**Background**

Small factories still load machines and pack boxes by hand, with parts of up to 10 kg. They want a six-axis collaborative arm that works beside people without a fence. Its controller exists, in a separate cabinet. This brief covers the arm.

**Goals**

- Payload 10 kg, with its centre of mass up to 100 mm from the centre of the tool face in any direction.
- Reach 1418 mm, from the shoulder's centre to the tool face.
- Speed with that load: 100°/s for the first two axes, 160°/s for the others.
- Travel of at least ±160° on each axis, and ±200° on the tool axis.
- Repeatability ±0.05 mm.
- The arm stops when any link touches a person.
- It holds its load in any pose when power is cut, and afterwards knows its pose without moving.
- A status light on the arm. Colours: white, with green accents.

**Constraints**

- Mass 40 kg.
- Protection IP67, with no cables outside the arm.
- It is bolted upright to a table or pedestal by four M8 bolts on a 170 mm circle. Two 6 mm pins, 174 mm apart on a line at 45° to the bolts, locate it.
- Tool face to ISO 9409-1-50-4-M6, with 24 V 1.5 A, signal lines and a 75 ohm camera line beside it.
- The cabinet gives each motor three phases of up to 200 V and 1000 W at most. It also gives 24 V that the stop circuit cuts together with motor power, and 9 V and 24 V that stay on.
- Two 16 mm cables come from the cabinet. They must come off at the base without opening a joint.
- 2,000 arms a year.

# The design

### What 10 kg at full reach asks of each axis

The links are 710 mm from J2 to J3, 540 mm from J3 to J5, 150 mm sideways to J6 and 160 mm to the tool face. Stretched out, that is √(1410² + 150²) = 1418 mm.

The worst load centre lies 100 mm further out. At J2 the payload gives 98.1 N × 1.518 m = 149 N m. The arm's own weight adds about 145 N m, an estimate to be tested, so J2 carries 294 N m. At J4 the payload gives 98.1 × 0.319 = 31 N m, and wrist and flange add about 5.

Lasting torque is the motor's torque × ratio × 0.65 for the gear's losses, or the gear's average rating if that is lower. Power is load × speed / 0.65, at 120°/s for J2 and 180°/s from J3 on.

| Axis | Load, N m | Gear, motor | Lasting / peak, N m | Power needed / motor, W | Brake through gear, N m |
|---|---|---|---|---|---|
| J1 | acceleration only | size 32, 160:1, 2.4 N m | 250 / 484 | – / 750 | 640 |
| J2 | 294 | size 32, 160:1, 3.3 N m | 280 / 484 | 947 / 1000 | 640 |
| J3 | 113 | size 25, 120:1, 1.8 N m | 140 / 204 | 546 / 550 | 240 |
| J4 | 36 | size 20, 120:1, 0.5 N m | 39 / 113 | 174 / 180 | 96 |
| J5 | 28 | size 17, 120:1, 0.42 N m | 33 / 70 | 135 / 150 | 78 |
| J6 | 10 | size 14, 100:1, 0.2 N m | 13 / 36 | 48 / 60 | 30 |

J2's motor alone would give 343 N m through the gear. The gear's average rating sets the 280.

### Arranging links and drives

| Choice | Taken | Alternative | Why it loses |
|---|---|---|---|
| Upper arm | beside the shoulder, with the forearm in J1's plane | between two cheeks of a fork | The fork's cross-piece stops the forearm from folding past. Here about 90 mm stays free between forearm and upper arm, once J4 has turned the wrist away. |
| J1 drive | hangs in the base | stands in the shoulder | The drive is 109 mm long behind its seat, which lies 122.5 mm below J2. It would end 13 mm below J2's axis, where J2's 90 mm wide brake is in the way. |
| Gear | strain wave | precision planetary | One arc minute of backlash is 1418 × 0.00029 = 0.41 mm at the tool, against ±0.05 mm. |
| Sensing touch | torque sensor in each joint | motor current | Gear losses at J2 hide 294/0.65 − 294 = 158 N m, or 111 N at full reach. |
| Links | gravity castings on sand cores | pressure die castings | A steel core cannot be drawn from a hollow that bends like a pipe elbow. |

### One joint in five sizes

All joints have the same build. The gear's flange is screwed to the housing link. Behind it a turned cup holds a frameless stator, and a hollow steel shaft carries rotor and wave generator. A spring-applied brake and a magnetic encoder follow. J2 has a longer motor than J1 in the same diameter.

The torque sensor lies between the gear's output and the next link. It is a steel wheel with four or eight thin spokes and two separate gauge bridges. Peak stress at the rounded spoke roots is estimated at 380 MPa, to be tested.

Four lithium cells in the upper arm keep a turn counter alive in each encoder while power is off.

### Cables through joints that turn

The cables run through the hollow shafts, each inside a plastic tube that keeps them off the fast steel. J3's tube is 125 mm long. If the cables took ±270° there, they would twist by 270/0.125 = 2160°/m. A coil of about three turns at 35 mm radius, tied at both ends, gives roughly 0.9 m of free length and 300°/m. J4, J5 and J6 have coils too; J1 and J2 have loops. The ties keep twist away from the plugs.

The bores narrow from 30 mm at J1 to 8.5 mm at J6. The harness comes in two parts, which meet at eight plugs in the elbow.

### Strength and water

At its waist the upper arm is a tube of about 106 mm with a 5.5 mm wall, and a section modulus of 41,500 mm³. J2's peak of 484 N m gives 12 MPa, and A356-T6 yields at about 150 or more. So strength does not set this wall. The sections cut open under the covers must still be worked out.

At each joint a lip seal runs on a stainless sleeve over the gear's flange. Under each cover lies a 1.5 mm foam gasket. Steel sleeves round the screws stop its squeeze at 1 mm, so the screws do not load the plastic.

### Materials and processes at 2,000 a year

| Pieces | Material | Process and what it asks |
|---|---|---|
| Base, five links | aluminium A356, T6 | gravity die cast, machined at joints and rims; 1.5 mm stock on machined faces |
| Connector box | aluminium A380 | die cast, with draft on walls and cores |
| Six covers, three green rings | PC-ABS | injection moulded; 3 mm cover walls |
| Light strip, harness cap, tube guides | PC, ABS, acetal | injection moulded |
| Flange housing, tool flange | aluminium 6061-T6 | turned, milled, anodised |
| Motor housings, seal plates | aluminium 6061-T6 | turned |
| Motor shafts | steel C45 | turned, milled, hardened and ground |
| Torque sensors | 42CrMo4 | turned, milled |
| Cable tubes | PA6 | tube, turned at both ends |
| Base plate, port plates | aluminium 5052-H32, 6061-T6 | laser cut |
| Brackets, clamps, anchors | galvanised steel DX51D | laser cut, bent where needed |
| Gaskets | foam | die cut |
| Fourteen circuit boards | FR4 | etched, placed and reflowed in panels |

Gears, motors, brakes, encoder rings, bearings, seals, cells, connectors and screws are bought.

### Building and mending it

Each drive is built on the bench and goes into its link motor first. Its calibrated sensor and amplifier follow. The next link goes over the gear and is screwed to the sensor through its own opening. J4 has four such screws. The driver reaches two through the elbow's opening and two through holes in the elbow's back, which are then plugged.

The order runs from base to flange; then come cells, base socket and covers. Later, a drive is reached by taking off the links beyond it.

The two cabinet cables end in a box on the base, with the plug fixed inside. Four screws draw the plug home, and taking them out frees box and cables together.

### Check against the brief

| Target | Verdict |
|---|---|
| 10 kg, centre 100 mm out | Missed at J2 for an arm that stays at full reach: 294 N m against the gear's 280 N m average. Met for work whose mean stays below 280. J3, J5 and J6 meet it; J4 has 39 N m for a load of 36, so its motor's heat must still be tested. A larger gear needs a wider shoulder and takes the arm past 40 kg, so I ask the buyer whether 8 kg will do for steady work at full reach: 145 + 8 × 9.81 × 1.518 = 264 N m. The arm's own 145 must still be measured. |
| Reach 1418 mm | Met, 1418 mm |
| 100 and 160°/s | Met at steady speed by calculation, 120 and 180°/s. At 160°/s J3 needs 113 × 2.79 / 0.65 = 485 of its 550 W; at 180°/s it uses 546, which leaves almost nothing for speeding up at full reach |
| Travel ±160°, tool ±200° | Met on a slim pedestal, joint by joint: J2 is limited to ±160°, the other drives turn ±180° or more, the tool ±225°. From about ±166° at J2 the elbow would hit a pedestal as wide as the foot; at ±160° it clears it by 710 × sin 20° − 95 − 75 = 73 mm, where 95 and 75 are the radii of foot and elbow. With J1 turned so that the upper arm hangs over the connector box, it would hit the cabinet cables near ±160°. The safety-rated limits must stop it short of them there; with J1 turned away from the box, J2 still reaches ±160°. Missed at J2 on a table, where the upper arm meets the top before ±160°. There the arm needs a slim pedestal, 710 × cos 20° − 245 = 422 mm plus the elbow's radius high, unless the buyer accepts less travel. |
| ±0.05 mm | To be tested |
| Stops on touch | To be tested |
| Holds when power is cut | Met by calculation; the lowest margin is J3's, 240/113 = 2.1 before gear friction. Dropped at speed, four brakes can load their gears past the peak: J1's and J2's with 640 N m against 484, J3's with 240 against 204, J5's with 78 against 70. These stops must be worked out against the gears' momentary limits |
| Knows its pose | To be tested, with power off and the arm moved |
| Status light, colours | Met: light strip in the shoulder cover, white links, three green rings; base and flange unit are dark grey |
| 40 kg | Estimated at 40 kg with no slack; weigh the first arm |
| IP67 | To be tested by a leak test on each arm |
| No outside cables | Met from base to tool face |
| Table and tool interfaces | Met: four M8 holes on 170 mm, two 6 mm pin holes 174 mm apart at 45° to them; four M6 on 50 mm, and beside them an 8-pole socket for 24 V 1.5 A and signals and a 75 ohm camera socket |
| Cabinet supply | Met: 200 V motors, the largest 1000 W; brakes on the 24 V that is cut, encoders and sensors on 9 V, tool on the lasting 24 V |
| Cables come off at the base | Met, four screws |
| 2,000 a year | Processes chosen for it |

These weak spots stay open:

- A larger J2 gear would not fit the 157 mm shoulder, where the present flange takes 142 mm and its seal 150.
- J4's output bearing bears 187 N m of tilt and may see about 180 when J3's brake drops. That is too close for an estimate: work it out with the brake's highest torque, and fit a stronger bearing if it passes 187.
- J5's cable coil has about 1 mm of clearance, and its local twist may reach 480°/m. It must be cycled over J5's full travel; if it rubs or breaks, it needs more room under the forearm's cover.
- No encoder sits on a joint's output, so gear wind-up goes unmeasured. Its share of the ±0.05 mm must be worked out from the gears' stiffness.
- There are no hard stops. The controller must limit travel and keep the links apart. ISO 10218-1 accepts this only from safety-rated limits, so I have the cabinet check them in two channels and cut motor power early enough for the brakes to stop the arm short of a collision. J2 has only 6° between its limit and the pedestal, so the cabinet also allows it less speed as it nears ±160°. How much less depends on the stopping angles, which must be measured with full load. The zones round the cabinet cables and between the links must still be worked out, from the cables' route and for all joints together.

Besides the open tests and calculations, three things hold up release: the rest of the safety-rated limits, the buyer's answer on 8 kg, and his choice between a pedestal and less travel on tables. The model holds J2 to ±160°, but it lacks the zones round cables and links and is still drawn for 10 kg. The pedestal is not drawn yet.

design.py (build123d, millimetres) builds the pieces and their assembly, and ends with product, the parts list, where each made piece names the folder of its shop programs. Its other words: bodies: what moves as one, the first standing still; joins: how the copies of a body hold; joints: a tree, each at 0 in the pose drawn; couples: gears, screws, belts and cables; cables: drawn only; order: each copy with the way it comes from, and how far; show: about six seconds of the product at work; stands: false if it is held, hung or bolted down; mounted: what a wall, door or bench holds; yearly: how many are made in a year; spec: the ratings, loads, sizes and flows of such a product; drives: what moves each axis; tools: tool points with their payload; unit: two parts of one bought reducer or screw. Part 1 of 4:

FILE: design.py
"""Six-axis collaborative arm: 10 kg payload, 1418 mm reach, 40 kg.

Five hollow castings, each shaped like a pipe elbow and closed by domed covers, stand on a flared base.
Six drives in five sizes turn them: strain wave gear, frameless motor, brake, encoder and torque sensor on a hollow shaft.
The amplifiers and the stop circuit are in a cabinet of their own, which is left out.
"""

import math
from bisect import bisect_left
from collections import defaultdict
from dataclasses import dataclass, replace
from functools import cache
from itertools import accumulate

from build123d import *


# ---------------------------------------------------------------- axes
SHOULDER_HEIGHT = 245  # floor to J2
UPPER_ARM = 710  # J2 to J3
FOREARM = 540  # J3 to J5
WRIST_OFFSET = 150  # J4 to J6
FLANGE_REACH = 160  # J5 to the tool face
LEAN = 20
SEAM = 0.8  # gap between two links
J1_SEAT = 122.5  # above the floor; at each seat a gear's flange lies on its link
J2_SEAT = 119.5  # from J1
J3_SEAT = 73.5  # from J4
J4_SEAT = 152.5  # from J3
J5_SEAT = 65.5  # from J4
J6_SEAT = 97.5  # below J5

# ---------------------------------------------------------------- screws and fits
PITCH = {2: 0.4, 2.5: 0.45, 3: 0.5, 4: 0.7, 5: 0.8, 6: 1}
TAP_DRILL = {2: 1.6, 2.5: 2.05, 3: 2.5, 4: 3.3, 5: 4.2, 6: 5}
CLEARANCE = {2: 2.4, 2.5: 2.9, 3: 3.4, 4: 4.5, 5: 5.5, 6: 6.6, 8: 9}
HEAD = {2: 3.8, 2.5: 4.5, 3: 5.5, 4: 7, 5: 8.5, 6: 10}  # ISO 4762
KEY = {2: 1.5, 2.5: 2, 3: 2.5, 4: 3, 5: 4, 6: 5}
WASHER = {5: (5.3, 10, 1), 6: (6.4, 12, 1.6)}  # ISO 7089
DRILL_POINT = 140
LEAD_IN = 0.5  # chamfer on pilots, seats and shaft ends
PILOT_PLAY = 0.04  # off the spigot's diameter
BOND_PLAY = 0.05  # room for adhesive in a round seat
SLIP_PLAY = 0.05  # of what is slid on by hand
GASKET = 1.5  # closed-cell EPDM sheet, as cut
GASKET_GAP = 1  # and as squeezed; a stop or a land sets it
BOARD = 1.6


@dataclass(frozen=True)
class Bolts:
    """A circle of socket screws: thread, length, number of places, circle, the angle of the first, and the places that stay empty."""

    m: float
    length: float
    count: int
    circle: float
    start: float = 0
    empty: tuple = ()

    @property
    def points(self):
        return [polar(self.circle / 2, self.start + 360 * k / self.count) for k in range(self.count) if k not in self.empty]

    @property
    def name(self):
        return f"Screw M{self.m}x{self.length}"


def polar(radius, angle):
    return radius * math.cos(math.radians(angle)), radius * math.sin(math.radians(angle))


# ---------------------------------------------------------------- drives
@dataclass(frozen=True)
class Drive:
    """One size of joint drive. Its z is the joint's axis: 0 at the seat of the gear's flange, the output above, the motor below."""

    size: int
    ratio: int
    average: int  # N m that the gear bears as the mean of a day's work
    peak: int
    tilt: int  # N m that the output bearing takes in service
    # strain wave gear with its crossed roller bearing
    flange_d: float
    flange_t: float
    body_d: float
    back: float
    out_d: float
    out_z: float
    cam_w: float
    flange_bolts: Bolts
    # hollow shaft, its two ball bearings, its key, its seal and its wave washer
    bearing: str
    shaft_d: float
    bearing_d: float
    bearing_w: float
    shaft_bore: float
    key: tuple  # width, length
    shaft_seal_d: float
    wave: tuple  # bore, thickness, height at work, height when free, and the newtons that it then gives
    # frameless motor in its housing
    stator_d: float
    stack: float
    overhang: float
    gap_d: float
    rotor_bore: float
    torque: float
    watts: int
    housing_d: float
    housing_bolts: Bolts
    lead_d: float
    core_d: float
    # brake and encoder
    brake_w: float
    brake_torque: float
    brake_bolts: Bolts
    magnet_d: float
    poles: tuple  # pairs on the master track, and a pole's width
    board_d: float
    # torque sensor
    sensor_d: float
    sensor_t: float
    hub_d: float
    rim_d: float
    spokes: int
    spoke_w: float
    hub_bolts: Bolts
    rim_bolts: Bolts
    dowel_d: float
    amplifier: str
    # the two links
    seat_t: float
    web_t: float
    seal_d: float
    seal_w: float
    grams: tuple  # gear, motor, brake
    amplifier_turn: float = 0
    variant: str = ""  # the same drive with a longer motor

    motor = property(lambda d: f"{d.size}{d.variant}")
    rated = property(lambda d: min(d.average, round(d.torque * d.ratio * EFFICIENCY)))
    large = property(lambda d: d.size > 20)
    cam_foot = property(lambda d: -d.back + 3)
    cam_top = property(lambda d: d.cam_foot + d.cam_w)
    cam_bore = property(lambda d: d.shaft_d + 2)
    cam_press = property(lambda d: 0.05 if d.large else 0.04)  # leaves 0.02 or more in the wave generator's H7 bore, against its thrust
    key_floor = property(lambda d: d.cam_bore / 2 - 0.6 * d.key[0])
    key_name = property(lambda d: f"Key {d.key[0]}x{d.key[0]}x{d.key[1]}")
    journal = property(lambda d: d.shaft_d + 0.01)  # k5 under a bearing
    nose = property(lambda d: d.out_z - SPIGOT - d.wave[2])
    front_bearing = property(lambda d: d.nose - d.bearing_w)
    track_d = property(lambda d: d.cam_bore + 3)  # under the shaft seal
    housing_top = property(lambda d: -d.back + RECESS - NOSE_GAP)
    plate_d = property(lambda d: d.stator_d + 1.5)
    stack_top = property(lambda d: d.housing_top - (PLATE_T if d.large else PLATE_HUB) - END_TURN_ROOM - d.overhang)
    stack_foot = property(lambda d: d.stack_top - d.stack)
    wall_top = property(lambda d: d.stack_foot - d.overhang - END_TURN_ROOM)
    rebate_d = property(lambda d: d.stator_d - 3)  # in the seal plate, for its O-ring
    rear_bearing = property(lambda d: d.wall_top - BEARING_LIP - d.bearing_w)
    housing_end = property(lambda d: d.rear_bearing - BRAKE_PILOT)
    snap_ring = property(lambda d: (d.shaft_d - 1, 1.5, 2.3) if d.large else (d.shaft_d - d.shaft_d / 25, 1.2, 1.75))  # groove, thickness, width
    groove_w = property(lambda d: d.snap_ring[1] + 0.1)
    brake_end = property(lambda d: d.housing_end - d.brake_w)
    brake_seat = property(lambda d: d.shaft_d - 0.5)
    flats = property(lambda d: d.brake_seat - 2 * SHAFT_FLAT)
    flats_top = property(lambda d: d.brake_end + BRAKE_HUB + 1)
    track_r = property(lambda d: d.poles[0] * d.poles[1] / math.pi)
    shaft_end = property(lambda d: d.board_z + MAGNET_SET)
    board_z = property(lambda d: d.brake_end - BRAKE_POST)
    tube_end = property(lambda d: d.board_z - BOARD - GUIDE_LIFT + TUBE_PLAY)
    tube_top = property(lambda d: d.web_z - MOUTH)
    tube_d = property(lambda d: d.shaft_bore - 1)
    tube_bore = property(lambda d: d.tube_d - (3 if d.large else 2))
    tube_seat = property(lambda d: d.tube_d - TUBE_SKIM)
    web_z = property(lambda d: d.out_z + d.sensor_t)
    web_top = property(lambda d: d.web_z + d.web_t)
    web_bore = property(lambda d: d.rim_bolts.circle - HEAD[d.rim_bolts.m] - 3)
    spot_d = property(lambda d: d.rim_bolts.circle + 2 * d.rim_bolts.m + 1.5)
    sleeve_d = property(lambda d: d.flange_d + 2 * SLEEVE_WALL)
    skirt_d = property(lambda d: d.sleeve_d + 2)
    sensor_pilot = property(lambda d: d.flange_t - 1)  # the sensor's rim centres the next link before the seal's lip meets its sleeve
    housing_t = property(lambda d: d.housing_bolts.length - 2 * d.housing_bolts.m + 1)
    board_bolts = property(lambda d: Bolts(2.5 if d.large else 2, 12, 3, d.brake_bolts.circle, 60))
    amplifier_bolts = property(lambda d: replace(AMPLIFIERS[d.amplifier][2], start=d.amplifier_turn))
    dowel_at = property(lambda d: polar(d.rim_bolts.circle / 2, 90))
    gear_dowel_at = property(lambda d: polar(d.flange_bolts.circle / 2, 90))
    dowel_length = property(lambda d: 2 * d.dowel_d + 2)
    dowel_name = property(lambda d: f"Dowel {d.dowel_d}x{d.dowel_length}")
    hub_seat = property(lambda d: d.web_z - d.hub_bolts.m - 0.5)
    spoke_r = property(lambda d: (d.hub_d + d.rim_d) / 4)
    window_w = property(lambda d: (d.rim_d - d.hub_d) / 2)
    root_r = property(lambda d: 1 if d.large else 0.5)  # where a spoke steps up to hub and rim
    window_gap = property(lambda d: math.degrees(math.asin((d.spoke_w + d.window_w) / 2 / d.spoke_r)))
    board_bore = property(lambda d: d.tube_d + 1.5)
    board_flat = property(lambda d: d.housing_d / 2 - 1.5)
    encoder_socket = property(lambda d: polar((d.board_bore + d.board_d) / 4, ENCODER_SOCKET))
    thermistor_socket = property(lambda d: polar(d.board_d / 2 - 4.5, THERMISTOR_SOCKET))
    outlet_z = property(lambda d: (d.stack_foot + d.wall_top) / 2)
    outlet_x = property(lambda d: d.housing_d / 2 - OUTLET_FLAT)
    outlet_d = property(lambda d: 6 if d.large else 5)
    plug = property(lambda d: (32, 14, 10) if d.large else (22, 8.5, 6.5))  # a mated six-pole pair of 4.2 or 2.5 pitch
    plug_x = property(lambda d: (d.tube_d + d.plug[1]) / 2 + 2)
    rim_play = property(lambda d: 0.15 if d.large else 0.1)  # of the sensor in the next link
    earth_angle = property(lambda d: -d.housing_bolts.start - 180 / d.housing_bolts.count)
    earth_at = property(lambda d: polar(d.housing_bolts.circle / 2, d.earth_angle))


EFFICIENCY = 0.65  # of a gear with its seals
SPIGOT = 2.5  # the sensor's pilot in the gear's output; a wave washer lies between it and the front bearing, whose outer ring floats
BEARING_ROOM = 0.5  # behind that ring
BEARING_FIT = 0.02  # on the radius of the rear bearing's seat, room for retaining compound
BEARING_LIP, BRAKE_PILOT, END_PLAY = 1, 1.5, 0.1  # that bearing's outer ring is shut in between a lip of the housing and the brake's pilot
SNAP_LAND = 1.5  # of the shaft, behind the snap ring that holds the inner ring against its shoulder; the groove bears 2 kN or more, the gear pulls with 0.3
RECESS, NOSE_GAP = 2, 0.2  # the motor housing's pilot in the gear, and its gap to the floor, which an O-ring closes
PLATE_T, PLATE_HUB, SHAFT_SEAL_W = 2.8, 4.8, 4  # the plate that parts the gear's grease from motor and brake
END_TURN_ROOM = 2  # from the winding to any metal
STATOR_SHOULDER = 0.5
STATOR_SLOTS = 12
OUTLET_FLAT = 0.4
SHAFT_FLAT = 0.6
BRAKE_HUB = 7
BRAKE_POST = 6  # carries the encoder board
MAGNET_SET, MAGNET_W = 1.3, 4  # the ring is set 1.3 +-0.03 below the posts' faces with a gauge, which leaves 0.4 +-0.13 to the chips that read it
SET_SCREW, SET_SCREW_LENGTH = 2, 4
ENCODER_SOCKET, THERMISTOR_SOCKET = 240, 90  # where they stand on the encoder board
TUBE_SKIM, TUBE_JOURNAL, TUBE_CONE = 0.3, 6, (0.3, 1.2)  # both ends of a cable tube are turned to size, and have a lead-in
TUBE_PLAY = 1  # at its free end, for heat and damp
MOUTH, MOUTH_R = 2, 1.5  # the sensor's lip stops the tube and covers its edge
GUIDE_LIFT, GUIDE_T, GUIDE_W, GUIDE_PLAY, GUIDE_PAD = 5, 2, 6, 0.4, 8  # a spider behind the encoder board steadies the tube's free end
GUIDE_HUB, GUIDE_FUNNEL = 4, 1  # the funnel finds a tube that stands up to 1.5 off the middle
GUIDE_STACK = BOARD + GUIDE_LIFT + GUIDE_T
SIGNAL_PLUG, COAX_PLUG = (18, 8, 6), (14, 7, 6)
ENCODER_PLUG_X = -28.5  # J4's, on J5's guide
PLUG_PEG, PLUG_BARB = 4, 0.4
PLUG_PIN, PLUG_PIN_AT = 2, 5.5  # beside its peg, a pin keeps each plug of the harness from turning
PLUG_HOLES = ((0, PLUG_PEG), (PLUG_PIN_AT, PLUG_PIN + 0.2))
MOTOR_STUD, EARTH_STUD = Bolts(3, 5, 1, 0), Bolts(4, 8, 1, 0)
LUG_T, LUG_H = 1.5, 8
LUG_BARREL, LUG_REACH = {3: 2.6, 4: 4.4}, {3: 5.2, 4: 6.4}
STUD_THREAD = EARTH_STUD.length - LUG_T + 1.5
SPOKE_SINK = 1
SPOKE_RELIEF, RELIEF_R = 0.5, 0.4  # only the hub lies on the gear's output
O_RING, O_RING_GROOVE, O_RING_Z = 1.5, 1.2, 3.5  # cord, depth of its groove, and how far the gear's lies behind the flange
SLEEVE_WALL, SLEEVE_CONE = 0.5, (0.4, 1.5)  # a lip seal's stainless track, and its lead-in of 15 degrees
CAST_STOCK = 1.5  # left on cast faces that are machined
SPOT_FACE = 1
AMPLIFIERS = {"large": (76, 36, Bolts(2.5, 16, 2, 54)), "small": (44, 17, Bolts(2, 16, 2, 32))}  # outside, bore, screws
AMPLIFIER_LIFT, AMPLIFIER_THREAD = 2, 6.4
BUS_IN, BUS_OUT, BUS_LAMP, BRIDGE_SOCKETS, SOCKET_IN = 315, 270, 225, (45, 135), 5.5  # where an amplifier's sockets stand, and how far inside its edge
ANCHOR_LIFT, ANCHOR_T, ANCHOR_LUG = 6, 2, 4  # the harness is tied to a bent plate over the amplifier
ANCHOR_SPINE = (11.5, 19)  # from the axis
TONGUE_Y, TONGUE_W, TONGUE_H, TONGUE_HEAD = 6.5, 6, 12, (10, 3)
TIE_W, TIE_T, TIE_Z = 3.6, 1, 4.5
TIE_TOP = AMPLIFIER_LIFT + BOARD + ANCHOR_LIFT + TIE_Z + TIE_W  # over the sensor

SIZE_32 = Drive(
    size=32, ratio=160, average=280, peak=484, tilt=580,
    flange_d=142, flange_t=11, body_d=115, back=18, out_d=97, out_z=25, cam_w=12, flange_bolts=Bolts(5, 20, 12, 132, 15),
    bearing="6808", shaft_d=40, bearing_d=52, bearing_w=7, shaft_bore=34, key=(3, 10), shaft_seal_d=52, wave=(45, 0.6, 2.4, 4.7, 100),
    stator_d=85, stack=23, overhang=5.5, gap_d=63, rotor_bore=51, torque=2.4, watts=750, housing_d=92, housing_bolts=Bolts(4, 12, 6, 104, 30), lead_d=6.5, core_d=1.8,
    brake_w=16, brake_torque=4, brake_bolts=Bolts(3, 20, 3, 78, 0), magnet_d=56, poles=(64, 1.28), board_d=90,
    sensor_d=132, sensor_t=14, hub_d=86, rim_d=104, spokes=8, spoke_w=3, hub_bolts=Bolts(6, 16, 12, 72, 15), rim_bolts=Bolts(6, 20, 16, 116, 11.25), dowel_d=5, amplifier="large",
    seat_t=18, web_t=9, seal_d=150, seal_w=5, grams=(3100, 650, 520))
SIZE_32L = replace(SIZE_32, variant="L", stack=32, torque=3.3, watts=1000, grams=(3100, 860, 520))
SIZE_25 = Drive(
    size=25, ratio=120, average=140, peak=204, tilt=258,
    flange_d=110, flange_t=9, body_d=90, back=16, out_d=76, out_z=21, cam_w=10, flange_bolts=Bolts(4, 16, 12, 102, 15),
    bearing="6806", shaft_d=30, bearing_d=42, bearing_w=7, shaft_bore=25, key=(3, 8), shaft_seal_d=42, wave=(35, 0.5, 2, 3.5, 75),
    stator_d=70, stack=26, overhang=5, gap_d=51, rotor_bore=40, torque=1.8, watts=550, housing_d=75, housing_bolts=Bolts(3, 10, 6, 82, 30), lead_d=5.5, core_d=1.5,
    brake_w=16, brake_torque=2, brake_bolts=Bolts(3, 20, 3, 62, 0), magnet_d=56, poles=(64, 1.28), board_d=74,
    sensor_d=104, sensor_t=12, hub_d=68, rim_d=84, spokes=8, spoke_w=2.5, hub_bolts=Bolts(4, 14, 12, 57, 15), rim_bolts=Bolts(5, 16, 12, 94, 15), dowel_d=4, amplifier="large",
    seat_t=15, web_t=8, seal_d=119, seal_w=5, grams=(1440, 510, 330))
SIZE_20 = Drive(  # the loaded forearm tilts it with 86 N m at rest, 165 at J3's peak and 180 when J3's brake drops
    size=20, ratio=120, average=64, peak=113, tilt=187,
    flange_d=90, flange_t=8, body_d=76, back=15, out_d=62, out_z=19, cam_w=9, flange_bolts=Bolts(3, 14, 12, 84, 15),
    bearing="6805", shaft_d=25, bearing_d=37, bearing_w=7, shaft_bore=20, key=(2, 6), shaft_seal_d=37, wave=(30.5, 0.45, 1.8, 3, 60),
    stator_d=60, stack=10, overhang=4, gap_d=43, rotor_bore=33, torque=0.5, watts=180, housing_d=64, housing_bolts=Bolts(2.5, 8, 6, 70, 30), lead_d=4, core_d=1.1,
    brake_w=12, brake_torque=0.8, brake_bolts=Bolts(2.5, 16, 3, 52, 0), magnet_d=44, poles=(32, 2), board_d=70,
    sensor_d=84, sensor_t=12, hub_d=56, rim_d=64, spokes=8, spoke_w=2, hub_bolts=Bolts(4, 14, 12, 46, 15), rim_bolts=Bolts(6, 20, 6, 74, 30, empty=(1, 4)), dowel_d=3, amplifier="small",
    seat_t=13, web_t=8, seal_d=97, seal_w=4, grams=(810, 190, 180))
SIZE_17 = Drive(
    size=17, ratio=120, average=51, peak=70, tilt=124,
    flange_d=80, flange_t=7, body_d=66, back=14, out_d=54, out_z=19, cam_w=8, flange_bolts=Bolts(3, 12, 12, 74, 15),
    bearing="6804", shaft_d=20, bearing_d=32, bearing_w=7, shaft_bore=16, key=(2, 6), shaft_seal_d=32, wave=(26.4, 0.4, 1.6, 2.7, 50),
    stator_d=50, stack=14, overhang=4, gap_d=35, rotor_bore=26, torque=0.42, watts=150, housing_d=54, housing_bolts=Bolts(2.5, 8, 4, 60, 45), lead_d=4, core_d=1.1,
    brake_w=12, brake_torque=0.65, brake_bolts=Bolts(2.5, 16, 3, 44, 0), magnet_d=34, poles=(32, 1.5), board_d=60,
    sensor_d=74, sensor_t=10, hub_d=48, rim_d=56, spokes=4, spoke_w=3, hub_bolts=Bolts(3, 12, 12, 40, 15), rim_bolts=Bolts(5, 16, 4, 64, 45), dowel_d=3, amplifier="small",
    seat_t=13, web_t=7, seal_d=87, seal_w=4, grams=(600, 150, 140))
SIZE_14 = Drive(
    size=14, ratio=100, average=14, peak=36, tilt=74,
    flange_d=70, flange_t=7, body_d=56, back=13, out_d=45, out_z=18, cam_w=7, flange_bolts=Bolts(3, 12, 8, 64, 22.5),
    bearing="6802", shaft_d=15, bearing_d=24, bearing_w=5, shaft_bore=11.5, key=(2, 6), shaft_seal_d=26, wave=(19.6, 0.3, 1.2, 2, 30),
    stator_d=40, stack=16, overhang=3.5, gap_d=26, rotor_bore=17, torque=0.2, watts=60, housing_d=44, housing_bolts=Bolts(2.5, 8, 4, 50, 45), lead_d=4, core_d=1.1,
    brake_w=12, brake_torque=0.3, brake_bolts=Bolts(2, 16, 3, 34, 0), magnet_d=29, poles=(32, 1.28), board_d=52,
    sensor_d=64, sensor_t=9, hub_d=40, rim_d=49, spokes=4, spoke_w=2, hub_bolts=Bolts(3, 10, 8, 32, 22.5), rim_bolts=Bolts(3, 25, 8, 56, 22.5), dowel_d=3, amplifier="small",
    seat_t=13, web_t=18, seal_d=77, seal_w=4, grams=(420, 110, 90), amplifier_turn=90)


# ---------------------------------------------------------------- links
@dataclass(frozen=True)
class Lid:
    """Where a cover is cut from a link: the way its plane faces, its distance from the link's origin, and in that plane its screws, earth studs and the screws of what holds the harness.
    A blunt cover would run out in a knife edge at its tip, and ends in a land there. So does the lip of a pair of pockets in a steep flank: their screw, the way the lip faces, and the land's height."""

    name: str
    angle: float
    distance: float
    screws: tuple
    studs: tuple = ()
    mounts: tuple = ()
    blunt: bool = False
    lip: tuple = ()

    @property
    def plane(self):
        return Plane(polar(self.distance, self.angle), x_dir=(*polar(1, self.angle + 90), 0), z_dir=(*polar(1, self.angle), 0))


@dataclass(frozen=True)
class Ring:
    """A green ring on its neck: the radii at its small end, its middle and its large end, its length, and the end that lies at the seam."""

    small: float
    middle: float
    large: float
    length: float
    seam: str = "small"

    neck = property(lambda r: r.small - RING_WALL - BOND_PLAY / 2)


@dataclass(frozen=True)
class End:
    """A link's end at a joint: the drive, its seat and the way its output faces, and whether the link houses it or is driven by it."""

    drive: Drive
    at: tuple
    facing: tuple
    houses: bool
    ring: Ring = None
    side: int = 1  # of the link, on which the motor's leads come out

    plane = property(lambda e: Plane(e.at, x_dir=(0, 0, e.side), z_dir=e.facing))


@dataclass(frozen=True)
class Link:
    """A casting, symmetric about its xy plane. Its skin follows a spline of sections, each steered by a row:
    x and y on the inside of the bend, x and y on the outside, half its width, and how much fuller than an ellipse it is, in per cent."""

    name: str
    wall: float
    rows: tuple
    ends: tuple
    lids: tuple


def both_sides(*points):
    return tuple((u, side * v) for u, v in points for side in ((1, -1) if v else (1,)))


X, Y = Vector(1, 0, 0), Vector(0, 1, 0)
RING_WALL = 2.5
RING_RIBS = 8
RING_RIB = 1.5
RING_LAND = 3
RING_PLAY = 0.3  # on the neck's diameter, filled with adhesive
RING_GAP = 0.2  # between its large end and the casting
J1_RING = Ring(74.5, 75.5, 78.5, 36, "large")
J4_RING = Ring(52.5, 55.3, 58.5, 47.7)
J6_RING = Ring(46, 46.4, 47, 19.5)
LEDGE = 12  # depth of the rim round a cover's opening
LEDGE_W = 2  # by which it stands in from the wall
BOSS_R, BOSS_BLEND = 5.5, 13
RIM_POINTS = 56
SECTION_STEP = 22
COVER_WALL = 3
COVER_SCREW, COVER_SCREW_LENGTH = 4, 10
COVER_SEAT, SEAL_WASHER = 3.5, 1  # from the rim to the floor of a screw's pocket, and the washer on it
COVER_THREAD = 7
COVER_LAND, LAND_OUT = 0.85, 0.45  # a blunt cover's edge stands this far outside its skin at that height, which leaves a land of 0.5 to 0.7 at the tip
LIMITER_BORE, LIMITER_D, LIMITER_PRESS = 4.3, 6.5, 0.06  # a steel sleeve round each screw goes through cover and gasket and bears on the rim
POCKET_D = 9
LIP_R, LIP_ASIDE = 2, 3.5  # a lobe on the pocket's pin leaves a land of 0.5 on its lip
GATE_RIB, GATE_ASIDE, RIB_DRAFT = 2.2, 8.5, 0.5  # a cover is gated on a rib that stands out from a screw's boss, clear of the gasket
DRAFT = 1
MARK_GAP, MARK_L, MARK_W, MARK_DEPTH = 0.5, 4, 7, 0.4  # zero marks: at each seam two of them meet within half a motor turn of the joint's reference
TICK_W, TICK_DRAFT = 1.2, 3  # on a ring the mark is a tick that runs out at the seam

J1_END, J2_END = J1_SEAT + SEAM - SHOULDER_HEIGHT, J2_SEAT + SEAM
SHOULDER = Link(
    "Shoulder housing", 6,
    rows=((78.5, J1_END, -78.5, J1_END, 78.5, 0), (78.5, -116, -80, -94, 80, 0), (78, -106, -80, -24, 80, 0), (80, -93, -79, 38, 79, 2), (84, -83, -78, 70, 79, 6),
          (95, -78, -39, 81, 80, 12), (106, -78, 27, 81, 82, 4), (114, -78, 95, 80, 80, 0), (J2_SEAT, -78.5, J2_SEAT, 78.5, 78.5, 0)),
    ends=(End(SIZE_32, (0, J1_SEAT - SHOULDER_HEIGHT, 0), (0, 1, 0), False), End(SIZE_32L, (J2_SEAT, 0, 0), (1, 0, 0), True)),
    lids=(Lid("Shoulder", 135, 2, both_sides((102, 0), (65, 57), (-66, 60), (-102, 0))),))
CLIP_SPAN = 38  # between the screws of the anchor that ties the harness before the coils of J3 and J5
UPPER = Link(
    "Upper arm", 5.5,
    rows=((J2_END, 78.5, J2_END, -78.5, 78.5, 0), (127, 79, 162, -78, 78, 0), (134, 80, 217, -81, 78, 0), (146, 84, 287, -66, 82, 0), (151, 96, 301, 3, 79, 0),
          (152, 130, 284, 93, 68, 0), (159, 229, 276, 222, 59, 0), (163, 360, 269, 359, 53, 0), (162, 490, 271, 490, 54, 0), (157, 581, 272, 591, 57, 0),
          (153, 626, 284, 679, 66, 0), (148, 643, 284, 766, 73, 0), (124, 645, 211, 781, 67, 0), (96, 645, 130, 775, 66, 0), (J3_SEAT, 645, J3_SEAT, 775, 65, 0)),
    ends=(End(SIZE_32L, (J2_SEAT, 0, 0), (1, 0, 0), False), End(SIZE_25, (J3_SEAT, UPPER_ARM, 0), (-1, 0, 0), True, side=-1)),
    lids=(Lid("Arm foot", -14, 240, both_sides((176, 0), (115, 53), (29, 60.5), (-11, 0)), blunt=True),
          Lid("Arm top", 20, 460, both_sides((486, 0), (541, 49), (617, 54)), mounts=both_sides((499, CLIP_SPAN / 2)), blunt=True)))
BRIDGE_U, BRIDGE_SPAN = -36, 93  # a bridge across the elbow's opening carries the plugs at which the harness parts
J3_END, J4_NECK = J3_SEAT - SEAM, J4_SEAT - SEAM - J4_RING.length
ELBOW = Link(
    "Elbow housing", 5,
    rows=((J3_END, 65, J3_END, -65, 65, 0), (68, 65, 43, -67, 67, 0), (63, 66, -4, -72, 69, 0), (60, 68, -54, -61, 75, 7), (59, 76, -75, 0, 72, 0),
          (59, 90, -63, 63, 63, 0), (58.5, J4_NECK, -58.5, J4_NECK, 58.5, 0)),
    ends=(End(SIZE_25, (J3_SEAT, 0, 0), (-1, 0, 0), False), End(SIZE_20, (0, J4_SEAT, 0), (0, -1, 0), False, J4_RING)),
    lids=(Lid("Elbow", 198, 28, both_sides((-86, 0), (-55, 43), (50, 26)), mounts=both_sides((BRIDGE_U, BRIDGE_SPAN / 2)), blunt=True),))
ACCESS_M, ACCESS_PITCH, ACCESS_PLUG = 10, 1, 8  # two of J4's rim screws are driven through plugged holes in the elbow's back
ACCESS_SEAT, ACCESS_SPOT, ACCESS_BOSS, ACCESS_DEPTH = 58, 11, 18, 9
ACCESS_POINTS = both_sides(SIZE_20.rim_bolts.points[0][::-1])
ACCESS = Plane.XZ.offset(ACCESS_SEAT)
FORE = Link(
    "Forearm", 5,
    rows=((52.5, J4_SEAT - FOREARM, -52.5, J4_SEAT - FOREARM, 52.5, 0), (49, -345, -50, -345, 50, 0), (45, -270, -45, -270, 45, 0), (47, -170, -46, -168, 47, 0),
          (51, -90, -49, -87, 50, 0), (52, -58, -55, -17, 55, 0), (52, -48, -54, 49, 59, 0), (56, -46, 0, 58, 53, 0), (61, -46, 41, 45, 46, 0), (J5_SEAT, -46, J5_SEAT, 46, 46, 0)),
    ends=(End(SIZE_20, (0, J4_SEAT - FOREARM, 0), (0, -1, 0), True, side=-1), End(SIZE_17, (J5_SEAT, 0, 0), (1, 0, 0), True)),
    lids=(Lid("Forearm", 150, 6, both_sides((47, 38), (-34, 34)), studs=((14, 43),), mounts=both_sides((62, CLIP_SPAN / 2)), blunt=True, lip=(2, 138, 5)),))
J5_END, J6_NECK = J5_SEAT + SEAM - WRIST_OFFSET, J6_RING.length - J6_SEAT
WRIST = Link(
    "Wrist housing", 4.5,
    rows=((-47, J6_NECK, 47, J6_NECK, 47, 0), (-47, -68, 51, -46, 52, 0), (-48, -56, 66, 1, 60, 0), (-50, -49, 34, 57, 61, 0), (-57, -47, -3, 60, 53, 0),
          (-72, -46, -52, 50, 48, 0), (J5_END, -46, J5_END, 46, 46, 0)),
    ends=(End(SIZE_17, (J5_SEAT - WRIST_OFFSET, 0, 0), (1, 0, 0), False), End(SIZE_14, (0, -J6_SEAT, 0), (0, -1, 0), True, J6_RING)),
    lids=(Lid("Wrist", 50, -1, both_sides((68, 0), (14, 51), (-60, 0)), lip=(1, 72, 10)),))
LINKS = (SHOULDER, UPPER, ELBOW, FORE, WRIST)
WEB_STUDS = {link: [polar(link.ends[0].drive.rim_bolts.circle / 2, a) for a in angles] for link, angles in ((ELBOW, (180, 120)), (WRIST, (180,)))}  # earth studs on the first end's web
MOUNT_SCREW, MOUNT_T = Bolts(4, 8, 2, 0), 2

# ---------------------------------------------------------------- light strip, in the plane of the shoulder's cover
LENS_LENGTH, LENS_W, LENS_U = 100, 13, -1
LENS_DRAFT = 3
LENS_PLAY = 0.2  # all round, filled with adhesive
LENS_GATE, LENS_POST = (-47, 0, 56.5), (2.4, 6)  # the strip is gated on the foot of a post on its back, clear of the bonded flanks
LAMP_Z = 60  # face of the posts that carry the LED board
LAMP_POSTS = ((-20, 13), (20, -13))
LAMP_BOARD, LAMP_BUS_AT = (52, 36), (-22, -7)
LAMP_SCREW, LAMP_SCREW_LENGTH, LAMP_PILOT = 2.9, 9.5, 2.3

# ---------------------------------------------------------------- base
FOOT_D, FOOT_H = 190, 26.5
FLARE = (80, 52)  # radius and height of the flare's middle
FOOT_BOLTS = Bolts(8, 40, 4, 170, 45)
BOLT_POCKET, BOLT_SPOT, BOLT_SEAT = 20, 17, 27  # a spot face for the washer in each pocket's floor
FOOT_PINS, FOOT_PIN_D, FOOT_PIN_DEPTH = both_sides((0, 87)), 6, 10  # reamed H7, for two locating pins in the bench
BASE_BORE, BASE_DRAFT = 130, 1.5  # at the floor
RING_Z = J1_SEAT - J1_RING.length
BASE_PLATE_D, BASE_PLATE_T, BASE_RECESS = 158, 3, 4.2
BASE_PLATE_BOLTS = Bolts(3, 10, 6, 147, 30)
BASE_LAND = 155.5  # outside this circle the plate lies on the casting
PAD_X = 82  # face that carries the connector box
BOX_W, BOX_FOOT, BOX_TOP, BOX_FACE, BOX_WALL, BOX_R = 84, 5, 70, 107, 4, 7
BOX_SCREWS = both_sides((19, 44), (62, 34))  # height, and to the side
BOX_SCREW, BOX_SCREW_LENGTH, BOX_SEAT = 4, 30, 22
EAR_R = 6
BOX_BOSS, BOX_STOP = 7, 4  # radii round each screw: inside the box, and of the collar in the gasket
BOX_FEET, BOX_FEET_Y = ((0.5, 16.5), (8, 20.5)), (38.5, 43.5)  # two steps under each ear: height of the underside, and length; between these two widths
SOCKET_Z, SOCKET_SINK, SOCKET_R = 32, 11, 5  # a plug that is fast in the box mates with a socket in the base as the box goes on
INSERT, INSERT_WALL = (36, 26), 1.5  # high, wide; one behind each gland: motors and brakes on the -y side, signals on the other
POWER_POLES, SIGNAL_POLES, COAX_AT = (7, 5, 5, 2.4), (9, 7, 3, 1.2), 14  # rows, columns, pitch, bore; the coaxial contact stands over the signal poles
SOCKET_FRAME, SOCKET_T, SOCKET_DEPTH = (44, 72), 2, 18
PLUG_DEPTH, PLUG_NOSE, PLUG_GAP = 5, 10, 0.5  # the box meets its stops before the plug meets the socket's frame
SOCKET_SCREWS, PLUG_SCREWS = ([(SOCKET_Z + side * reach, 0) for side in (1, -1)] for reach in (6, 15))
SOCKET_BOLTS, POST_D = Bolts(3, 8, 2, 0), 8
WINDOW_DEPTH = 30
BASE_STUD, EARTH_HOLE, EARTH_HOLE_D = (60.5, -4), (60.5, 15.5), 8  # on the pad, and the way to it from the socket's back
BOX_STUD, BOX_STUD_BOSS, BOX_STUD_Z = (58.5, -6), 10, 12  # earth stud in the box
GLAND_Y, GLAND_Z, GLAND_M = 19, 33, 25
GLAND_THREAD, GLAND_NUT = 9, 4
HOOD, HOOD_AT = (44, 76, 62), (4, 308)  # the plug at the cables' far end, and where its glands' face lies
HOOD_PANEL = (66, 16)  # raised on its broad faces: width, and distance from the glands' face
COIL_AT, COIL_R = (275, 185), 105

# ---------------------------------------------------------------- flange unit; its z is that of the J6 drive
HAND_D, HAND_END = 92, 53.5
HAND_BORE, HAND_EDGE = 44, 3
HAND_NICK, HAND_NICK_AT = (4, 0.8), 50  # a witness mark at that edge: the cutter and its depth, and its angle from the tool socket
HAND_ROOM = 6  # depth of the wider bore over the sensor's spokes
TOOL_D, TOOL_RECESS, TOOL_RECESS_DEPTH = 63, 31.5, 6  # ISO 9409-1-50-4-M6
TOOL_FACE, TOOL_BACK = FLANGE_REACH - J6_SEAT, 49.5
TOOL_THREADS = Bolts(6, 10, 4, 50, 0)
TOOL_SPIGOT = 4
TOOL_HOLES, TOOL_HOLE_D, TOOL_HOLE_DEPTH = Bolts(3, 14, 4, 50, 45), 6, 6.5  # the flange's own screws lie beneath these holes
TOOL_DOWEL_ANGLE = 10
TOOL_DOWEL = polar(28.5, TOOL_DOWEL_ANGLE)  # clocks the flange on its housing and takes J6's torque
TOOL_SLOT, TOOL_SLOT_DEPTH = (3.5, SIZE_14.dowel_d + PILOT_PLAY), 4.5  # for that dowel, along the radius, so that the spigot alone centres the flange
PORT_Z, PORT_X, PORT_HOLE = 35, 42.5, 12
PORT_PLATE, PORT_PLATE_T, PORT_PLATE_R, PORT_M = 29, 4, 3, 8
PORT_GASKET = 20  # lies in a recess behind the plate
PORT_BOLTS = Bolts(2, 8, 4, 29, 45)
SOCKET_THREAD = 7
TOOL_BOARD_D, TOOL_BOARD_BORE, TOOL_BOARD_LIFT, TOOL_SOCKETS = 40, 16, 5, (14, -12.2)  # over J6's amplifier; its two sockets' y
GRIP_LENGTH, GRIP_SINK, GRIP_SQUEEZE = 8, 2.5, 0.45  # a bush in J6's tube grips the last three cables
GRIPPED = {"bus": polar(2.3, 270), "tool": polar(2, 40), "camera": polar(2.6, 160)}

# ---------------------------------------------------------------- battery bracket; its z is that of the J2 drive, its y points down the arm
STANDOFF, STANDOFF_M = 50, 4
STANDOFF_ANGLES = (-67.5, 135, 202.5)
STANDOFF_POINTS = [polar(SIZE_32.rim_bolts.circle / 2, a) for a in STANDOFF_ANGLES]
BRACKET_Z, BRACKET_T = SIZE_32.web_top + STANDOFF, 1.5
BRACKET = ((29, -66), (29, -27), (-12, -27), (-12, 30), (14, 47), (14, 56), (-39, 50), (-51, 36), (-53, 20), (-60, 8), (-60, -29), (-41, -40), (-41, -66))
GROMMET_AT, GROMMET_HOLE = (-36, -31), 6
BRACKET_HOLES = ((-35, -59), (24, -38), (-20, -58), (0, -58), (-20, -38), (0, -38))
CELL_D, CELL_LENGTH = 17, 45
CELL_X, CELL_Y = -11, -54  # middle of a pair
CELL_PAIR = (-CELL_D / 2 - 0.3, CELL_D / 2 + 0.3)
CLAMP_T, CLAMP_W, CLAMP_Y, CLAMP_FOOT, CLAMP_TAB, CLAMP_LIP = 1, 20, -47, 9, 13, 12
CLAMP_HALF, CLAMP_H = CELL_D + 0.5, CELL_D + 2  # inside
CELL_PAD = (30, 16, 3)  # under the strap, which squeezes it onto the cells
CLAMP_SCREWS = tuple((CELL_X + side * (CLAMP_HALF + CLAMP_T + 5.5), CLAMP_Y) for side in (-1, 1))
PLUGS = ((-42, -10), (-42, 3), (-42, 16))
PLUG_SIZE = (22, 8, 7)
CAP = ((-22, -27), (18, -27), (18, -50), (45, -50), (58, -5), (58, 48), (-22, 48))
CAP_RADII = (8, 8, 8, 8, 30, 40, 22)
CAP_H, CAP_WALL, CAP_EDGE, CAP_DRAFT = 42, 2, 5, 3
CAP_EARS, CAP_EAR_R, CAP_EAR_T = ((-28, -20), (-26, 34)), 5, 2.5
CAP_GATE = (21, 33)  # width and height of the notch by which the harness leaves

# ---------------------------------------------------------------- what holds the harness under the covers of upper arm, elbow and forearm
BRIDGE_W, BRIDGE_PITCH, MOUNT_EAR = 18, 9.5, 9
BRIDGE_PLUGS = {"J4 encoder": ("Encoder plug", SIGNAL_PLUG), "tool": ("Tool plug", SIGNAL_PLUG), "J4 motor": ("Motor plug 17", SIZE_17.plug), "camera": ("Coax plug", COAX_PLUG),
                "J5 encoder": ("Encoder plug", SIGNAL_PLUG), "J6 motor": ("Motor plug 14", SIZE_14.plug), "J5 motor": ("Motor plug 17", SIZE_17.plug), "J6 encoder": ("Encoder plug", SIGNAL_PLUG)}
BRIDGE_X = {name: BRIDGE_PITCH * (k - (len(BRIDGE_PLUGS) - 1) / 2) for k, name in enumerate(BRIDGE_PLUGS)}
CLIP_AT, CLIP_SLOPE = (64, -31), 180 - FORE.lids[0].angle  # the forearm's tie: along the rim's plane and under it; its tongue lies along the forearm
CLIP_ROOT, CLIP_STEM = (-17, -11), 8
CLIPPED = {"J4 motor": (2.2, 4.2), "J5 motor": (-2.2, 4.2), "J5 encoder": (2.8, 0.9), "J4 encoder": (-2.8, 0.9), "forearm earth": (0, 1.3)}  # the cables that end in the forearm
PACKED = {"camera": polar(3.4, 50), "tool": polar(2.6, 95), "bus": polar(2.9, 157), "J6 encoder": polar(2.9, 209), "earth": polar(2.7, 265), "J6 motor": polar(2.1, 357)}  # those that go on through J5
PACK_AT = (-2, -4.8)  # their middle, in the same tie


# ================================================================ features
def turn(profile, plane=Plane.XY, mode=Mode.ADD):
    """Revolves an outline of (radius, height) about the plane's normal; a third size rounds that corner."""
    with BuildSketch(Plane(plane.origin, x_dir=plane.x_dir, z_dir=-plane.y_dir)) as outline:
        Polygon(*(p[:2] for p in profile), align=None)
        for r, h, radius in (p for p in profile if len(p) > 2):
            fillet(outline.vertices().sort_by_distance((r, h, 0))[0], radius)
    revolve(outline.sketch, Axis(plane.origin, plane.z_dir), mode=mode)


def ring(inside, outside, low, high, plane=Plane.XY, mode=Mode.ADD):
    """A plain ring, or a disc, between two diameters and two heights."""
    turn([(inside / 2, low), (outside / 2, low), (outside / 2, high), (inside / 2, high)], plane, mode)


def drill(points, profile, plane=Plane.XY):
    """A hole of that (radius, height) outline at each point of the plane."""
    with BuildPart(mode=Mode.PRIVATE) as tool:
        turn([(0, profile[0][1]), *profile, *([(0, profile[-1][1])] if profile[-1][0] else [])])
    add([tool.part.moved(plane.location * Pos(*p)) for p in points], mode=Mode.SUBTRACT)


def drill_depth(m, depth):
    """Full-diameter depth of the tap drill under a blind thread."""
    return depth + math.ceil(4 * PITCH[m] + 1) / 2

def blind(d, mouth, depth, way=-1):
    return [(d / 2, mouth), (d / 2, mouth + way * depth), (0, mouth + way * (depth + d / 2 / math.tan(math.radians(DRILL_POINT / 2))))]


def tapped(m, mouth, depth, way=-1):
    return [(m / 2, mouth), (m / 2, mouth + way * depth), (TAP_DRILL[m] / 2, mouth + way * depth), *blind(TAP_DRILL[m], mouth, drill_depth(m, depth), way)[1:]]


def reamed(d, mouth, depth, way=-1):
    return [(d / 2, mouth), (d / 2, mouth + way * depth), *blind(d - 0.2, mouth + way * depth, 1, way)]


def through(d, low, high):
    return [(d / 2, low), (d / 2, high)]


def sunk(m, bore, mouth, seat, end):
    return [(bore / 2, mouth), (bore / 2, seat), (CLEARANCE[m] / 2, seat), (CLEARANCE[m] / 2, end)]


def thread_depth(bolts, grip):
    return bolts.length - grip + 1


# ================================================================ skin
def steered(rows, t):
    """The section at t along the cubic spline that the rows steer."""
    spans = len(rows) - 3
    knots, k = [0, 0, 0, *range(spans + 1), spans, spans, spans], min(int(t), spans - 1)
    p = list(rows[k:k + 4])
    for r in (1, 2, 3):
        for j in range(3, r - 1, -1):
            f = (t - knots[j + k]) / (knots[j + 4 + k - r] - knots[j + k])
            p[j] = [(1 - f) * a + f * b for a, b in zip(p[j - 1], p[j])]
    return p[3]


def stations(rows):
    """Sections at even steps."""
    fine = [steered(rows, k / 200) for k in range(200 * (len(rows) - 3) + 1)]
    run = [0, *accumulate(math.dist(a[0:2], b[0:2]) + math.dist(a[2:4], b[2:4]) for a, b in zip(fine, fine[1:]))]
    count = round(run[-1] / SECTION_STEP)
    return [fine[min(bisect_left(run, run[-1] * k / count), len(fine) - 1)] for k in range(count + 1)]


def half_section(inner, outer, half, full):
    middle, across, points = (inner + outer) / 2, (outer - inner) / 2, []
    for k in range(13):
        a = math.pi * k / 12
        swell = 1 + full / 100 * math.sin(2 * a) ** 2 * max(math.cos(a), 0) * math.sqrt(2)
        points.append(middle + (across * math.cos(a) + Vector(0, 0, half * math.sin(a))) * swell)
    way = Vector(0, 0, half * math.pi / 12)
    return Wire([Edge.make_spline(points, [way, -way], parameters=list(range(13)), scale=False)])


@cache
def skin(link, wall=0):
    """The link's outer body, or with a wall the room inside it."""
    rows, sections = stations(link.rows), []
    for k, row in enumerate(rows):
        before, after = rows[max(k - 1, 0)], rows[min(k + 1, len(rows) - 1)]
        inner, outer = Vector(*row[0:2]), Vector(*row[2:4])
        inward = []
        for i, across in ((0, outer - inner), (2, inner - outer)):
            normal = Vector(before[i + 1] - after[i + 1], after[i] - before[i]).normalized() if 0 < k < len(rows) - 1 else across.normalized()
            inward.append(normal * math.copysign(wall, normal.dot(across)))
        sections.append(half_section(inner + inward[0], outer + inward[1], row[4] - wall, row[5]))
    side = Shell.make_loft(sections).face()
    caps = [Face(Wire([s.edge(), s.edge().mirror(Plane.XY)])) for s in (sections[0], sections[-1])]
    return Solid(Shell([side, side.mirror(Plane.XY), *caps]))


@cache
def rim_points(link, lid, wall=0, inset=0):
    """The outline in which the cover's plane cuts the skin or the room, in that plane, from tip to tip on one side."""
    cut = skin(link, wall).split(lid.plane, keep=Keep.TOP).faces().filter_by(lid.plane)[0]
    side = Wire([e for e in cut.edges() if e.position_at(0.5).Z > 0])
    spots = [(side.position_at(k / RIM_POINTS), side.tangent_at(k / RIM_POINTS)) for k in range(RIM_POINTS + 1)]
    u, hand = lid.plane.x_dir, math.copysign(1, side.tangent_at(0.5).dot(lid.plane.x_dir))
    return [Vector(at.dot(u), at.Z) + Vector(way.Z, -way.dot(u)) * hand * inset for at, way in spots]


def closed(half):
    """A closed curve through half an outline and its mirror image."""
    Spline(*[(p.X, p.Y) for p in half], *[(p.X, -p.Y) for p in half[-2:0:-1]], periodic=True)


@cache
def opening(link, lid, screws):
    """The hole under a cover, with a boss standing into it at each screw."""
    edge = rim_points(link, lid, link.wall, LEDGE_W)
    points = list(edge)
    for screw in (Vector(s) for s in screws if s[1] >= 0):
        k = min(range(len(edge)), key=lambda i: (edge[i] - screw).length) if screw.Y else min((0, -1), key=lambda i: (edge[i] - screw).length)
        along = (edge[k + 1] - edge[k - 1]).normalized() if screw.Y else Y
        inward = Vector(along.Y, -along.X)
        inward *= math.copysign(1, inward.dot((edge[0] + edge[-1]) / 2 - screw))
        height = (screw - edge[k]).dot(inward) + BOSS_R
        for i, p in enumerate(edge):
            aside = (p - screw).dot(along) / (BOSS_BLEND + height / 3)
            if abs(aside) < 1 and (p - screw).length < 3 * BOSS_BLEND:
                points[i] = points[i] + inward * max(height - (p - edge[k]).dot(inward), 0) * math.cos(aside * math.pi / 2) ** 2
    with BuildSketch(mode=Mode.PRIVATE) as hole:
        with BuildLine():
            closed(points)
        make_face()
    return hole.sketch


def solid_depth(end):
    """How far from the gear's seat the casting is solid round its bore."""
    if end.ring:
        return SEAM * (not end.houses) + end.ring.length + 6
    return end.drive.seat_t if end.houses else end.drive.web_top + SPOT_FACE


def cored_bore(end, past):
    """The bore at a link's end as it is cast, from `past` outside the seam to its inner end."""
    d, c, inner = end.drive, CAST_STOCK, solid_depth(end) + 1
    if end.houses:
        behind = [(end.ring.neck - 5.5, -d.seat_t), (end.ring.neck - 4, -inner)] if end.ring else []
        return [(0, past), (d.body_d / 2 - c, past), (d.body_d / 2 - c, -d.seat_t if behind else -inner), *behind, (0, -inner)]
    step, web = d.web_z - d.sensor_pilot - c, d.web_top + SPOT_FACE
    behind = [(end.ring.neck - 5.5, web), (end.ring.neck - 4, inner)] if end.ring else []
    return [(0, -past), (d.skirt_d / 2 - c, -past), (d.skirt_d / 2 - c, step), (d.sensor_d / 2 - c, step), (d.sensor_d / 2 - c, d.web_z - c),
            (d.web_bore / 2, d.web_z - c), (d.web_bore / 2, web if behind else inner), *behind, (0, inner)]


@cache
def hollow(link, past=2):
    """The sand core: the room less the ledges and the solid ends, with a way out through each opening and bore."""
    with BuildPart(mode=Mode.PRIVATE) as core:
        add(skin(link, link.wall))
        for lid in link.lids:
            split(bisect_by=lid.plane.offset(-LEDGE), keep=Keep.BOTTOM)
            extrude(lid.plane.offset(-LEDGE - 1) * opening(link, lid, lid.screws + lid.studs + lid.mounts), LEDGE + 1 + past, dir=lid.plane.z_dir)
        for end in link.ends:
            reach = end.ring.large + 3 if end.ring else end.drive.flange_d / 2 + 12
            ring(0, 2 * reach, *((-solid_depth(end), 5) if end.houses else (-5, solid_depth(end))), end.plane, Mode.SUBTRACT)
        for end in link.ends:
            turn(cored_bore(end, past), end.plane)
        if link is ELBOW:
            drill(ACCESS_POINTS, through(ACCESS_BOSS, -ACCESS_DEPTH, ACCESS_DEPTH), ACCESS)
    return core.part


def neck(end):
    """The neck that carries a green ring, from 1 mm inside the skin to the seam."""
    low, high = (-end.ring.length - 1, 0) if end.houses else (SEAM, SEAM + end.ring.length + 1)
    ring(0, 2 * end.ring.neck, low, high, end.plane)


def gear_seat(d, plane):
    """Pilot bore for a gear's body, and the threads and the dowel's hole for its flange."""
    r, depth = d.body_d / 2, d.seat_t + 1
    turn([(0, -depth), (r, -depth), (r, -2 * LEAD_IN), (r + 2 * LEAD_IN, 0), (0, 0)], plane, Mode.SUBTRACT)
    drill(d.flange_bolts.points, tapped(d.flange_bolts.m, 0, thread_depth(d.flange_bolts, d.flange_t)), plane)
    drill([d.gear_dowel_at], reamed(d.dowel_d, 0, d.dowel_length / 2), plane)


def skirt_profile(d):
    """Seat of the lip seal, room round the gear, and the pilot for the sensor's rim."""
    seal, pilot = SEAM + d.seal_w + 1, d.web_z - d.sensor_pilot
    return [(d.seal_d / 2 + LEAD_IN, SEAM), (d.seal_d / 2, SEAM + LEAD_IN), (d.seal_d / 2, seal), (d.skirt_d / 2, seal), (d.skirt_d / 2, pilot),
            (d.sensor_d / 2 + LEAD_IN, pilot), (d.sensor_d / 2, pilot + LEAD_IN), (d.sensor_d / 2, d.web_z)]


def sensor_seat(d, plane):
    """Where a link goes over a drive and is screwed to its sensor."""
    turn([(0, SEAM), *skirt_profile(d), (0, d.web_z)], plane, Mode.SUBTRACT)
    ring(0, d.spot_d, d.web_top, d.web_top + SPOT_FACE + 1, plane, Mode.SUBTRACT)
    drill(d.rim_bolts.points, through(CLEARANCE[d.rim_bolts.m], d.web_z, d.web_top), plane)
    drill([d.dowel_at], through(d.dowel_d + 0.1, d.web_z, d.web_top), plane)


def zero_mark(tip, foot, up):
    """A sunk triangle between two points on a surface."""
    with BuildPart(mode=Mode.PRIVATE) as mark:
        with BuildSketch(Plane(tip - up * MARK_DEPTH, x_dir=foot - tip, z_dir=(foot - tip).cross(up).cross(foot - tip))):
            Polygon((0, 0), (MARK_L, -MARK_W / 2), (MARK_L, MARK_W / 2), align=None)
        extrude(amount=2, dir=up)
    return mark.part


def zero_marks(link):
    """Cast into the link's side, at each seam that has no ring."""
    def on_skin(end, back):
        line = Axis(end.plane.offset(-back if end.houses else SEAM + back).origin, (0, 0, 1))
        return max((point for point, _ in skin(link).find_intersection_points(line)), key=lambda p: p.Z)

    return [zero_mark(on_skin(end, MARK_GAP), on_skin(end, MARK_GAP + MARK_L), Vector(0, 0, 1)) for end in link.ends if not end.ring]


def make_link(link):
    """A hollow casting, quenched and aged to T6, with a machined end at each joint and a flat, tapped rim under each cover."""
    with BuildPart() as part:
        add(skin(link))
        for lid in link.lids:
            split(bisect_by=lid.plane, keep=Keep.BOTTOM)
        for end in link.ends:
            if end.ring:
                neck(end)
        add(hollow(link), mode=Mode.SUBTRACT)
        add(zero_marks(link), mode=Mode.SUBTRACT)
        for end in link.ends:
            if end.houses:
                gear_seat(end.drive, end.plane)
            else:
                sensor_seat(end.drive, end.plane)
        for lid in link.lids:
            drill(lid.screws, tapped(COVER_SCREW, 0, COVER_THREAD), lid.plane)
            if lid.mounts:
                drill(lid.studs + lid.mounts, tapped(EARTH_STUD.m, 0, STUD_THREAD), lid.plane)
        if link is UPPER:
            drill(STANDOFF_POINTS, through(STANDOFF_M, SIZE_32.web_z, SIZE_32.web_top), link.ends[0].plane)
        if link in WEB_STUDS:
            end = link.ends[0]
            drill(WEB_STUDS[link], through(EARTH_STUD.m, end.drive.web_z, end.drive.web_top), end.plane)
        if link is ELBOW:
            drill(ACCESS_POINTS, [*through(ACCESS_M, -ACCESS_DEPTH, 0), *through(ACCESS_SPOT, 0, ACCESS_DEPTH)], ACCESS)
    return part.part


# ================================================================ covers, each in the plane of its rim
def cone(radius, low, high, draft):
    return [(0, low), (radius, low), (radius + (high - low) * math.tan(math.radians(draft)), high), (0, high)]


@cache
def lens_window(play=0):
    with BuildPart(mode=Mode.PRIVATE) as window:
        for z in (45, 110):
            grow = 2 * (90 - z) * math.tan(math.radians(LENS_DRAFT)) - 2 * play
            with BuildSketch(Plane.XY.offset(z)):
                with Locations((LENS_U, 0)):
                    SlotOverall(LENS_LENGTH - 3 + grow, LENS_W + grow)
        loft(ruled=True)
    return window.part


def dome(link, lid, wall=0):
    return Solid(skin(link, wall).wrapped).transform_shape(Matrix(lid.plane.location.inverse().wrapped.Transformation()))


def over_rim(link, lid, height, inset=0):
    """The skin's outline at that height over the rim."""
    return rim_points(link, replace(lid, distance=lid.distance + height), 0, inset)


@cache
def cover_body(link, lid):
    """The dome over its gasket, with the thin edges at its tip and at its pockets' lips cut back."""
    with BuildPart(mode=Mode.PRIVATE) as body:
        add(dome(link, lid))
        split(bisect_by=Plane.XY.offset(GASKET_GAP), keep=Keep.TOP)
        if lid.blunt:
            edge = over_rim(link, lid, GASKET_GAP + COVER_LAND, -LAND_OUT)
            with BuildSketch():
                with Locations((edge[0] + edge[-1]) / 2):
                    Circle((edge[0] - edge[-1]).length)
                with BuildLine():
                    closed(edge)
                make_face(mode=Mode.SUBTRACT)
            extrude(amount=GASKET_GAP + COVER_LAND, dir=(0, 0, 1), mode=Mode.SUBTRACT)
        if lid.lip:
            screw, angle, land = lid.lip
            lobe = Vector(lid.screws[screw]) + polar(LIP_ASIDE, angle)
            drill(both_sides((lobe.X, lobe.Y)), cone(LIP_R, land, 70, DRAFT)[1:-1])
    return body.part


def gate_at(lid):
    """From the last screw toward the middle of them all."""
    screw, middle = Vector(lid.screws[-1]), sum(map(Vector, lid.screws), Vector()) / len(lid.screws)
    return screw + (middle - screw).normalized() * GATE_ASIDE


@cache
def cover_room(link, lid):
    """The hollow of a cover, less the bosses round its screws, the gate's rib and the posts of the LED board."""
    with BuildPart(mode=Mode.PRIVATE) as room:
        add(dome(link, lid, COVER_WALL))
        split(bisect_by=Plane.XY.offset(GASKET_GAP - 0.5), keep=Keep.TOP)
        drill(lid.screws, cone(POCKET_D / 2 + 2.2, -1, 70, DRAFT)[1:-1])
        for z in (0, 70):
            with BuildSketch(Plane.XY.offset(z)):
                SlotCenterPoint((gate_at(lid) + lid.screws[-1]) / 2, gate_at(lid), GATE_RIB + 2 * z * math.tan(math.radians(RIB_DRAFT)))
        loft(ruled=True, mode=Mode.SUBTRACT)
        if link is SHOULDER:
            floor = LAMP_Z + LAMP_SCREW_LENGTH
            drill(LAMP_POSTS, [(3, LAMP_Z), (3.5, 100)])
            with BuildPart(mode=Mode.PRIVATE) as pin:
                turn([(0, LAMP_Z - 1), (LAMP_PILOT / 2, LAMP_Z - 1), (LAMP_PILOT / 2 - 0.08, floor), (0, floor)])
            add([pin.part.moved(Pos(*p)) for p in LAMP_POSTS])
    return room.part


POCKET = [*through(LIMITER_D - LIMITER_PRESS, GASKET_GAP, COVER_SEAT), *cone(POCKET_D / 2, COVER_SEAT, 70, DRAFT)[1:-1]]


def make_cover(link, lid):
    """A moulded dome with a deep pocket for each screw."""
    with BuildPart() as part:
        add(cover_body(link, lid))
        add(cover_room(link, lid), mode=Mode.SUBTRACT)
        drill(lid.screws, POCKET)
        if link is SHOULDER:
            add(lens_window(), mode=Mode.SUBTRACT)
    return part.part


def make_lens():
    """The light strip, flush with the shoulder's cover and bonded into it from inside."""
    with BuildPart() as part:
        add(lens_window(LENS_PLAY))
        add(dome(SHOULDER, SHOULDER.lids[0]), mode=Mode.INTERSECT)
        add(dome(SHOULDER, SHOULDER.lids[0], COVER_WALL), mode=Mode.SUBTRACT)
        with BuildSketch(Plane(LENS_GATE)):
            Circle(LENS_POST[0] / 2)
        extrude(amount=LENS_POST[1], taper=-LENS_DRAFT)
    return part.part


def gasket_outline(link, lid):
    with BuildSketch() as outline:
        with BuildLine():
            closed(over_rim(link, lid, COVER_LAND) if lid.blunt else rim_points(link, lid, 0, 0.3))
        make_face()
        add(opening(link, lid, lid.screws), mode=Mode.SUBTRACT)
        with Locations(*lid.screws):
            Circle(LIMITER_D / 2 + 0.2, mode=Mode.SUBTRACT)
    return outline.sketch


def make_gasket(outline):
    with BuildPart() as part:
        extrude(outline, GASKET, dir=(0, 0, 1))
    return part.part


def ring_wall(r, inset=0):
    return [(r.small - inset, 0), (r.middle - inset, r.length / 2), (r.large - inset, r.length)]


def ring_tick(r):
    """The ring's zero mark, on its +x side. At the large end it tapers, as the mould's halves shut on each other round it."""
    floor, z, length, draft = (r.small - MARK_DEPTH, 0, MARK_L, 0) if r.seam == "small" else (r.large - 2 * MARK_DEPTH, r.length - RING_GAP, -MARK_L, TICK_DRAFT)
    with BuildPart(mode=Mode.PRIVATE) as tick:
        with BuildSketch(Plane((floor, 0, z))):
            Rectangle(2, TICK_W, align=(Align.MIN, Align.CENTER))
        extrude(amount=length, taper=draft)
    return tick.part


def make_green_ring(r):
    """A flaring band, bonded to its neck at the small end and centred on it by ribs."""
    bore = r.neck + RING_PLAY / 2
    with BuildPart() as part:
        with BuildSketch(Plane.XZ):
            with BuildLine():
                ThreePointArc(*ring_wall(r))
                Line((r.large, r.length), (r.large - RING_WALL, r.length))
                ThreePointArc((r.large - RING_WALL, r.length), (r.middle - RING_WALL, r.length / 2), (bore, RING_LAND))
                Polyline((bore, RING_LAND), (bore, 0), (r.small, 0))
            make_face()
        revolve(axis=Axis.Z)
        split(bisect_by=Plane.XY.offset(r.length - RING_GAP), keep=Keep.BOTTOM)
        add(ring_tick(r), mode=Mode.SUBTRACT)
        if r.large - r.small > 2:
            with BuildPart(mode=Mode.PRIVATE) as rib:
                for z, inner, outer, thick in ((RING_LAND + 1, bore, bore + 1, RING_RIB), (r.length - 1, bore + 0.4, r.large - RING_WALL + 0.3, RING_RIB - 0.6)):
                    with BuildSketch(Plane.XY.offset(z)):
                        with Locations(((inner + outer) / 2, 0)):
                            Rectangle(outer - inner, thick)
                loft(ruled=True)
            with PolarLocations(0, RING_RIBS, 180 / RING_RIBS):
                add(rib.part)
    return part.part
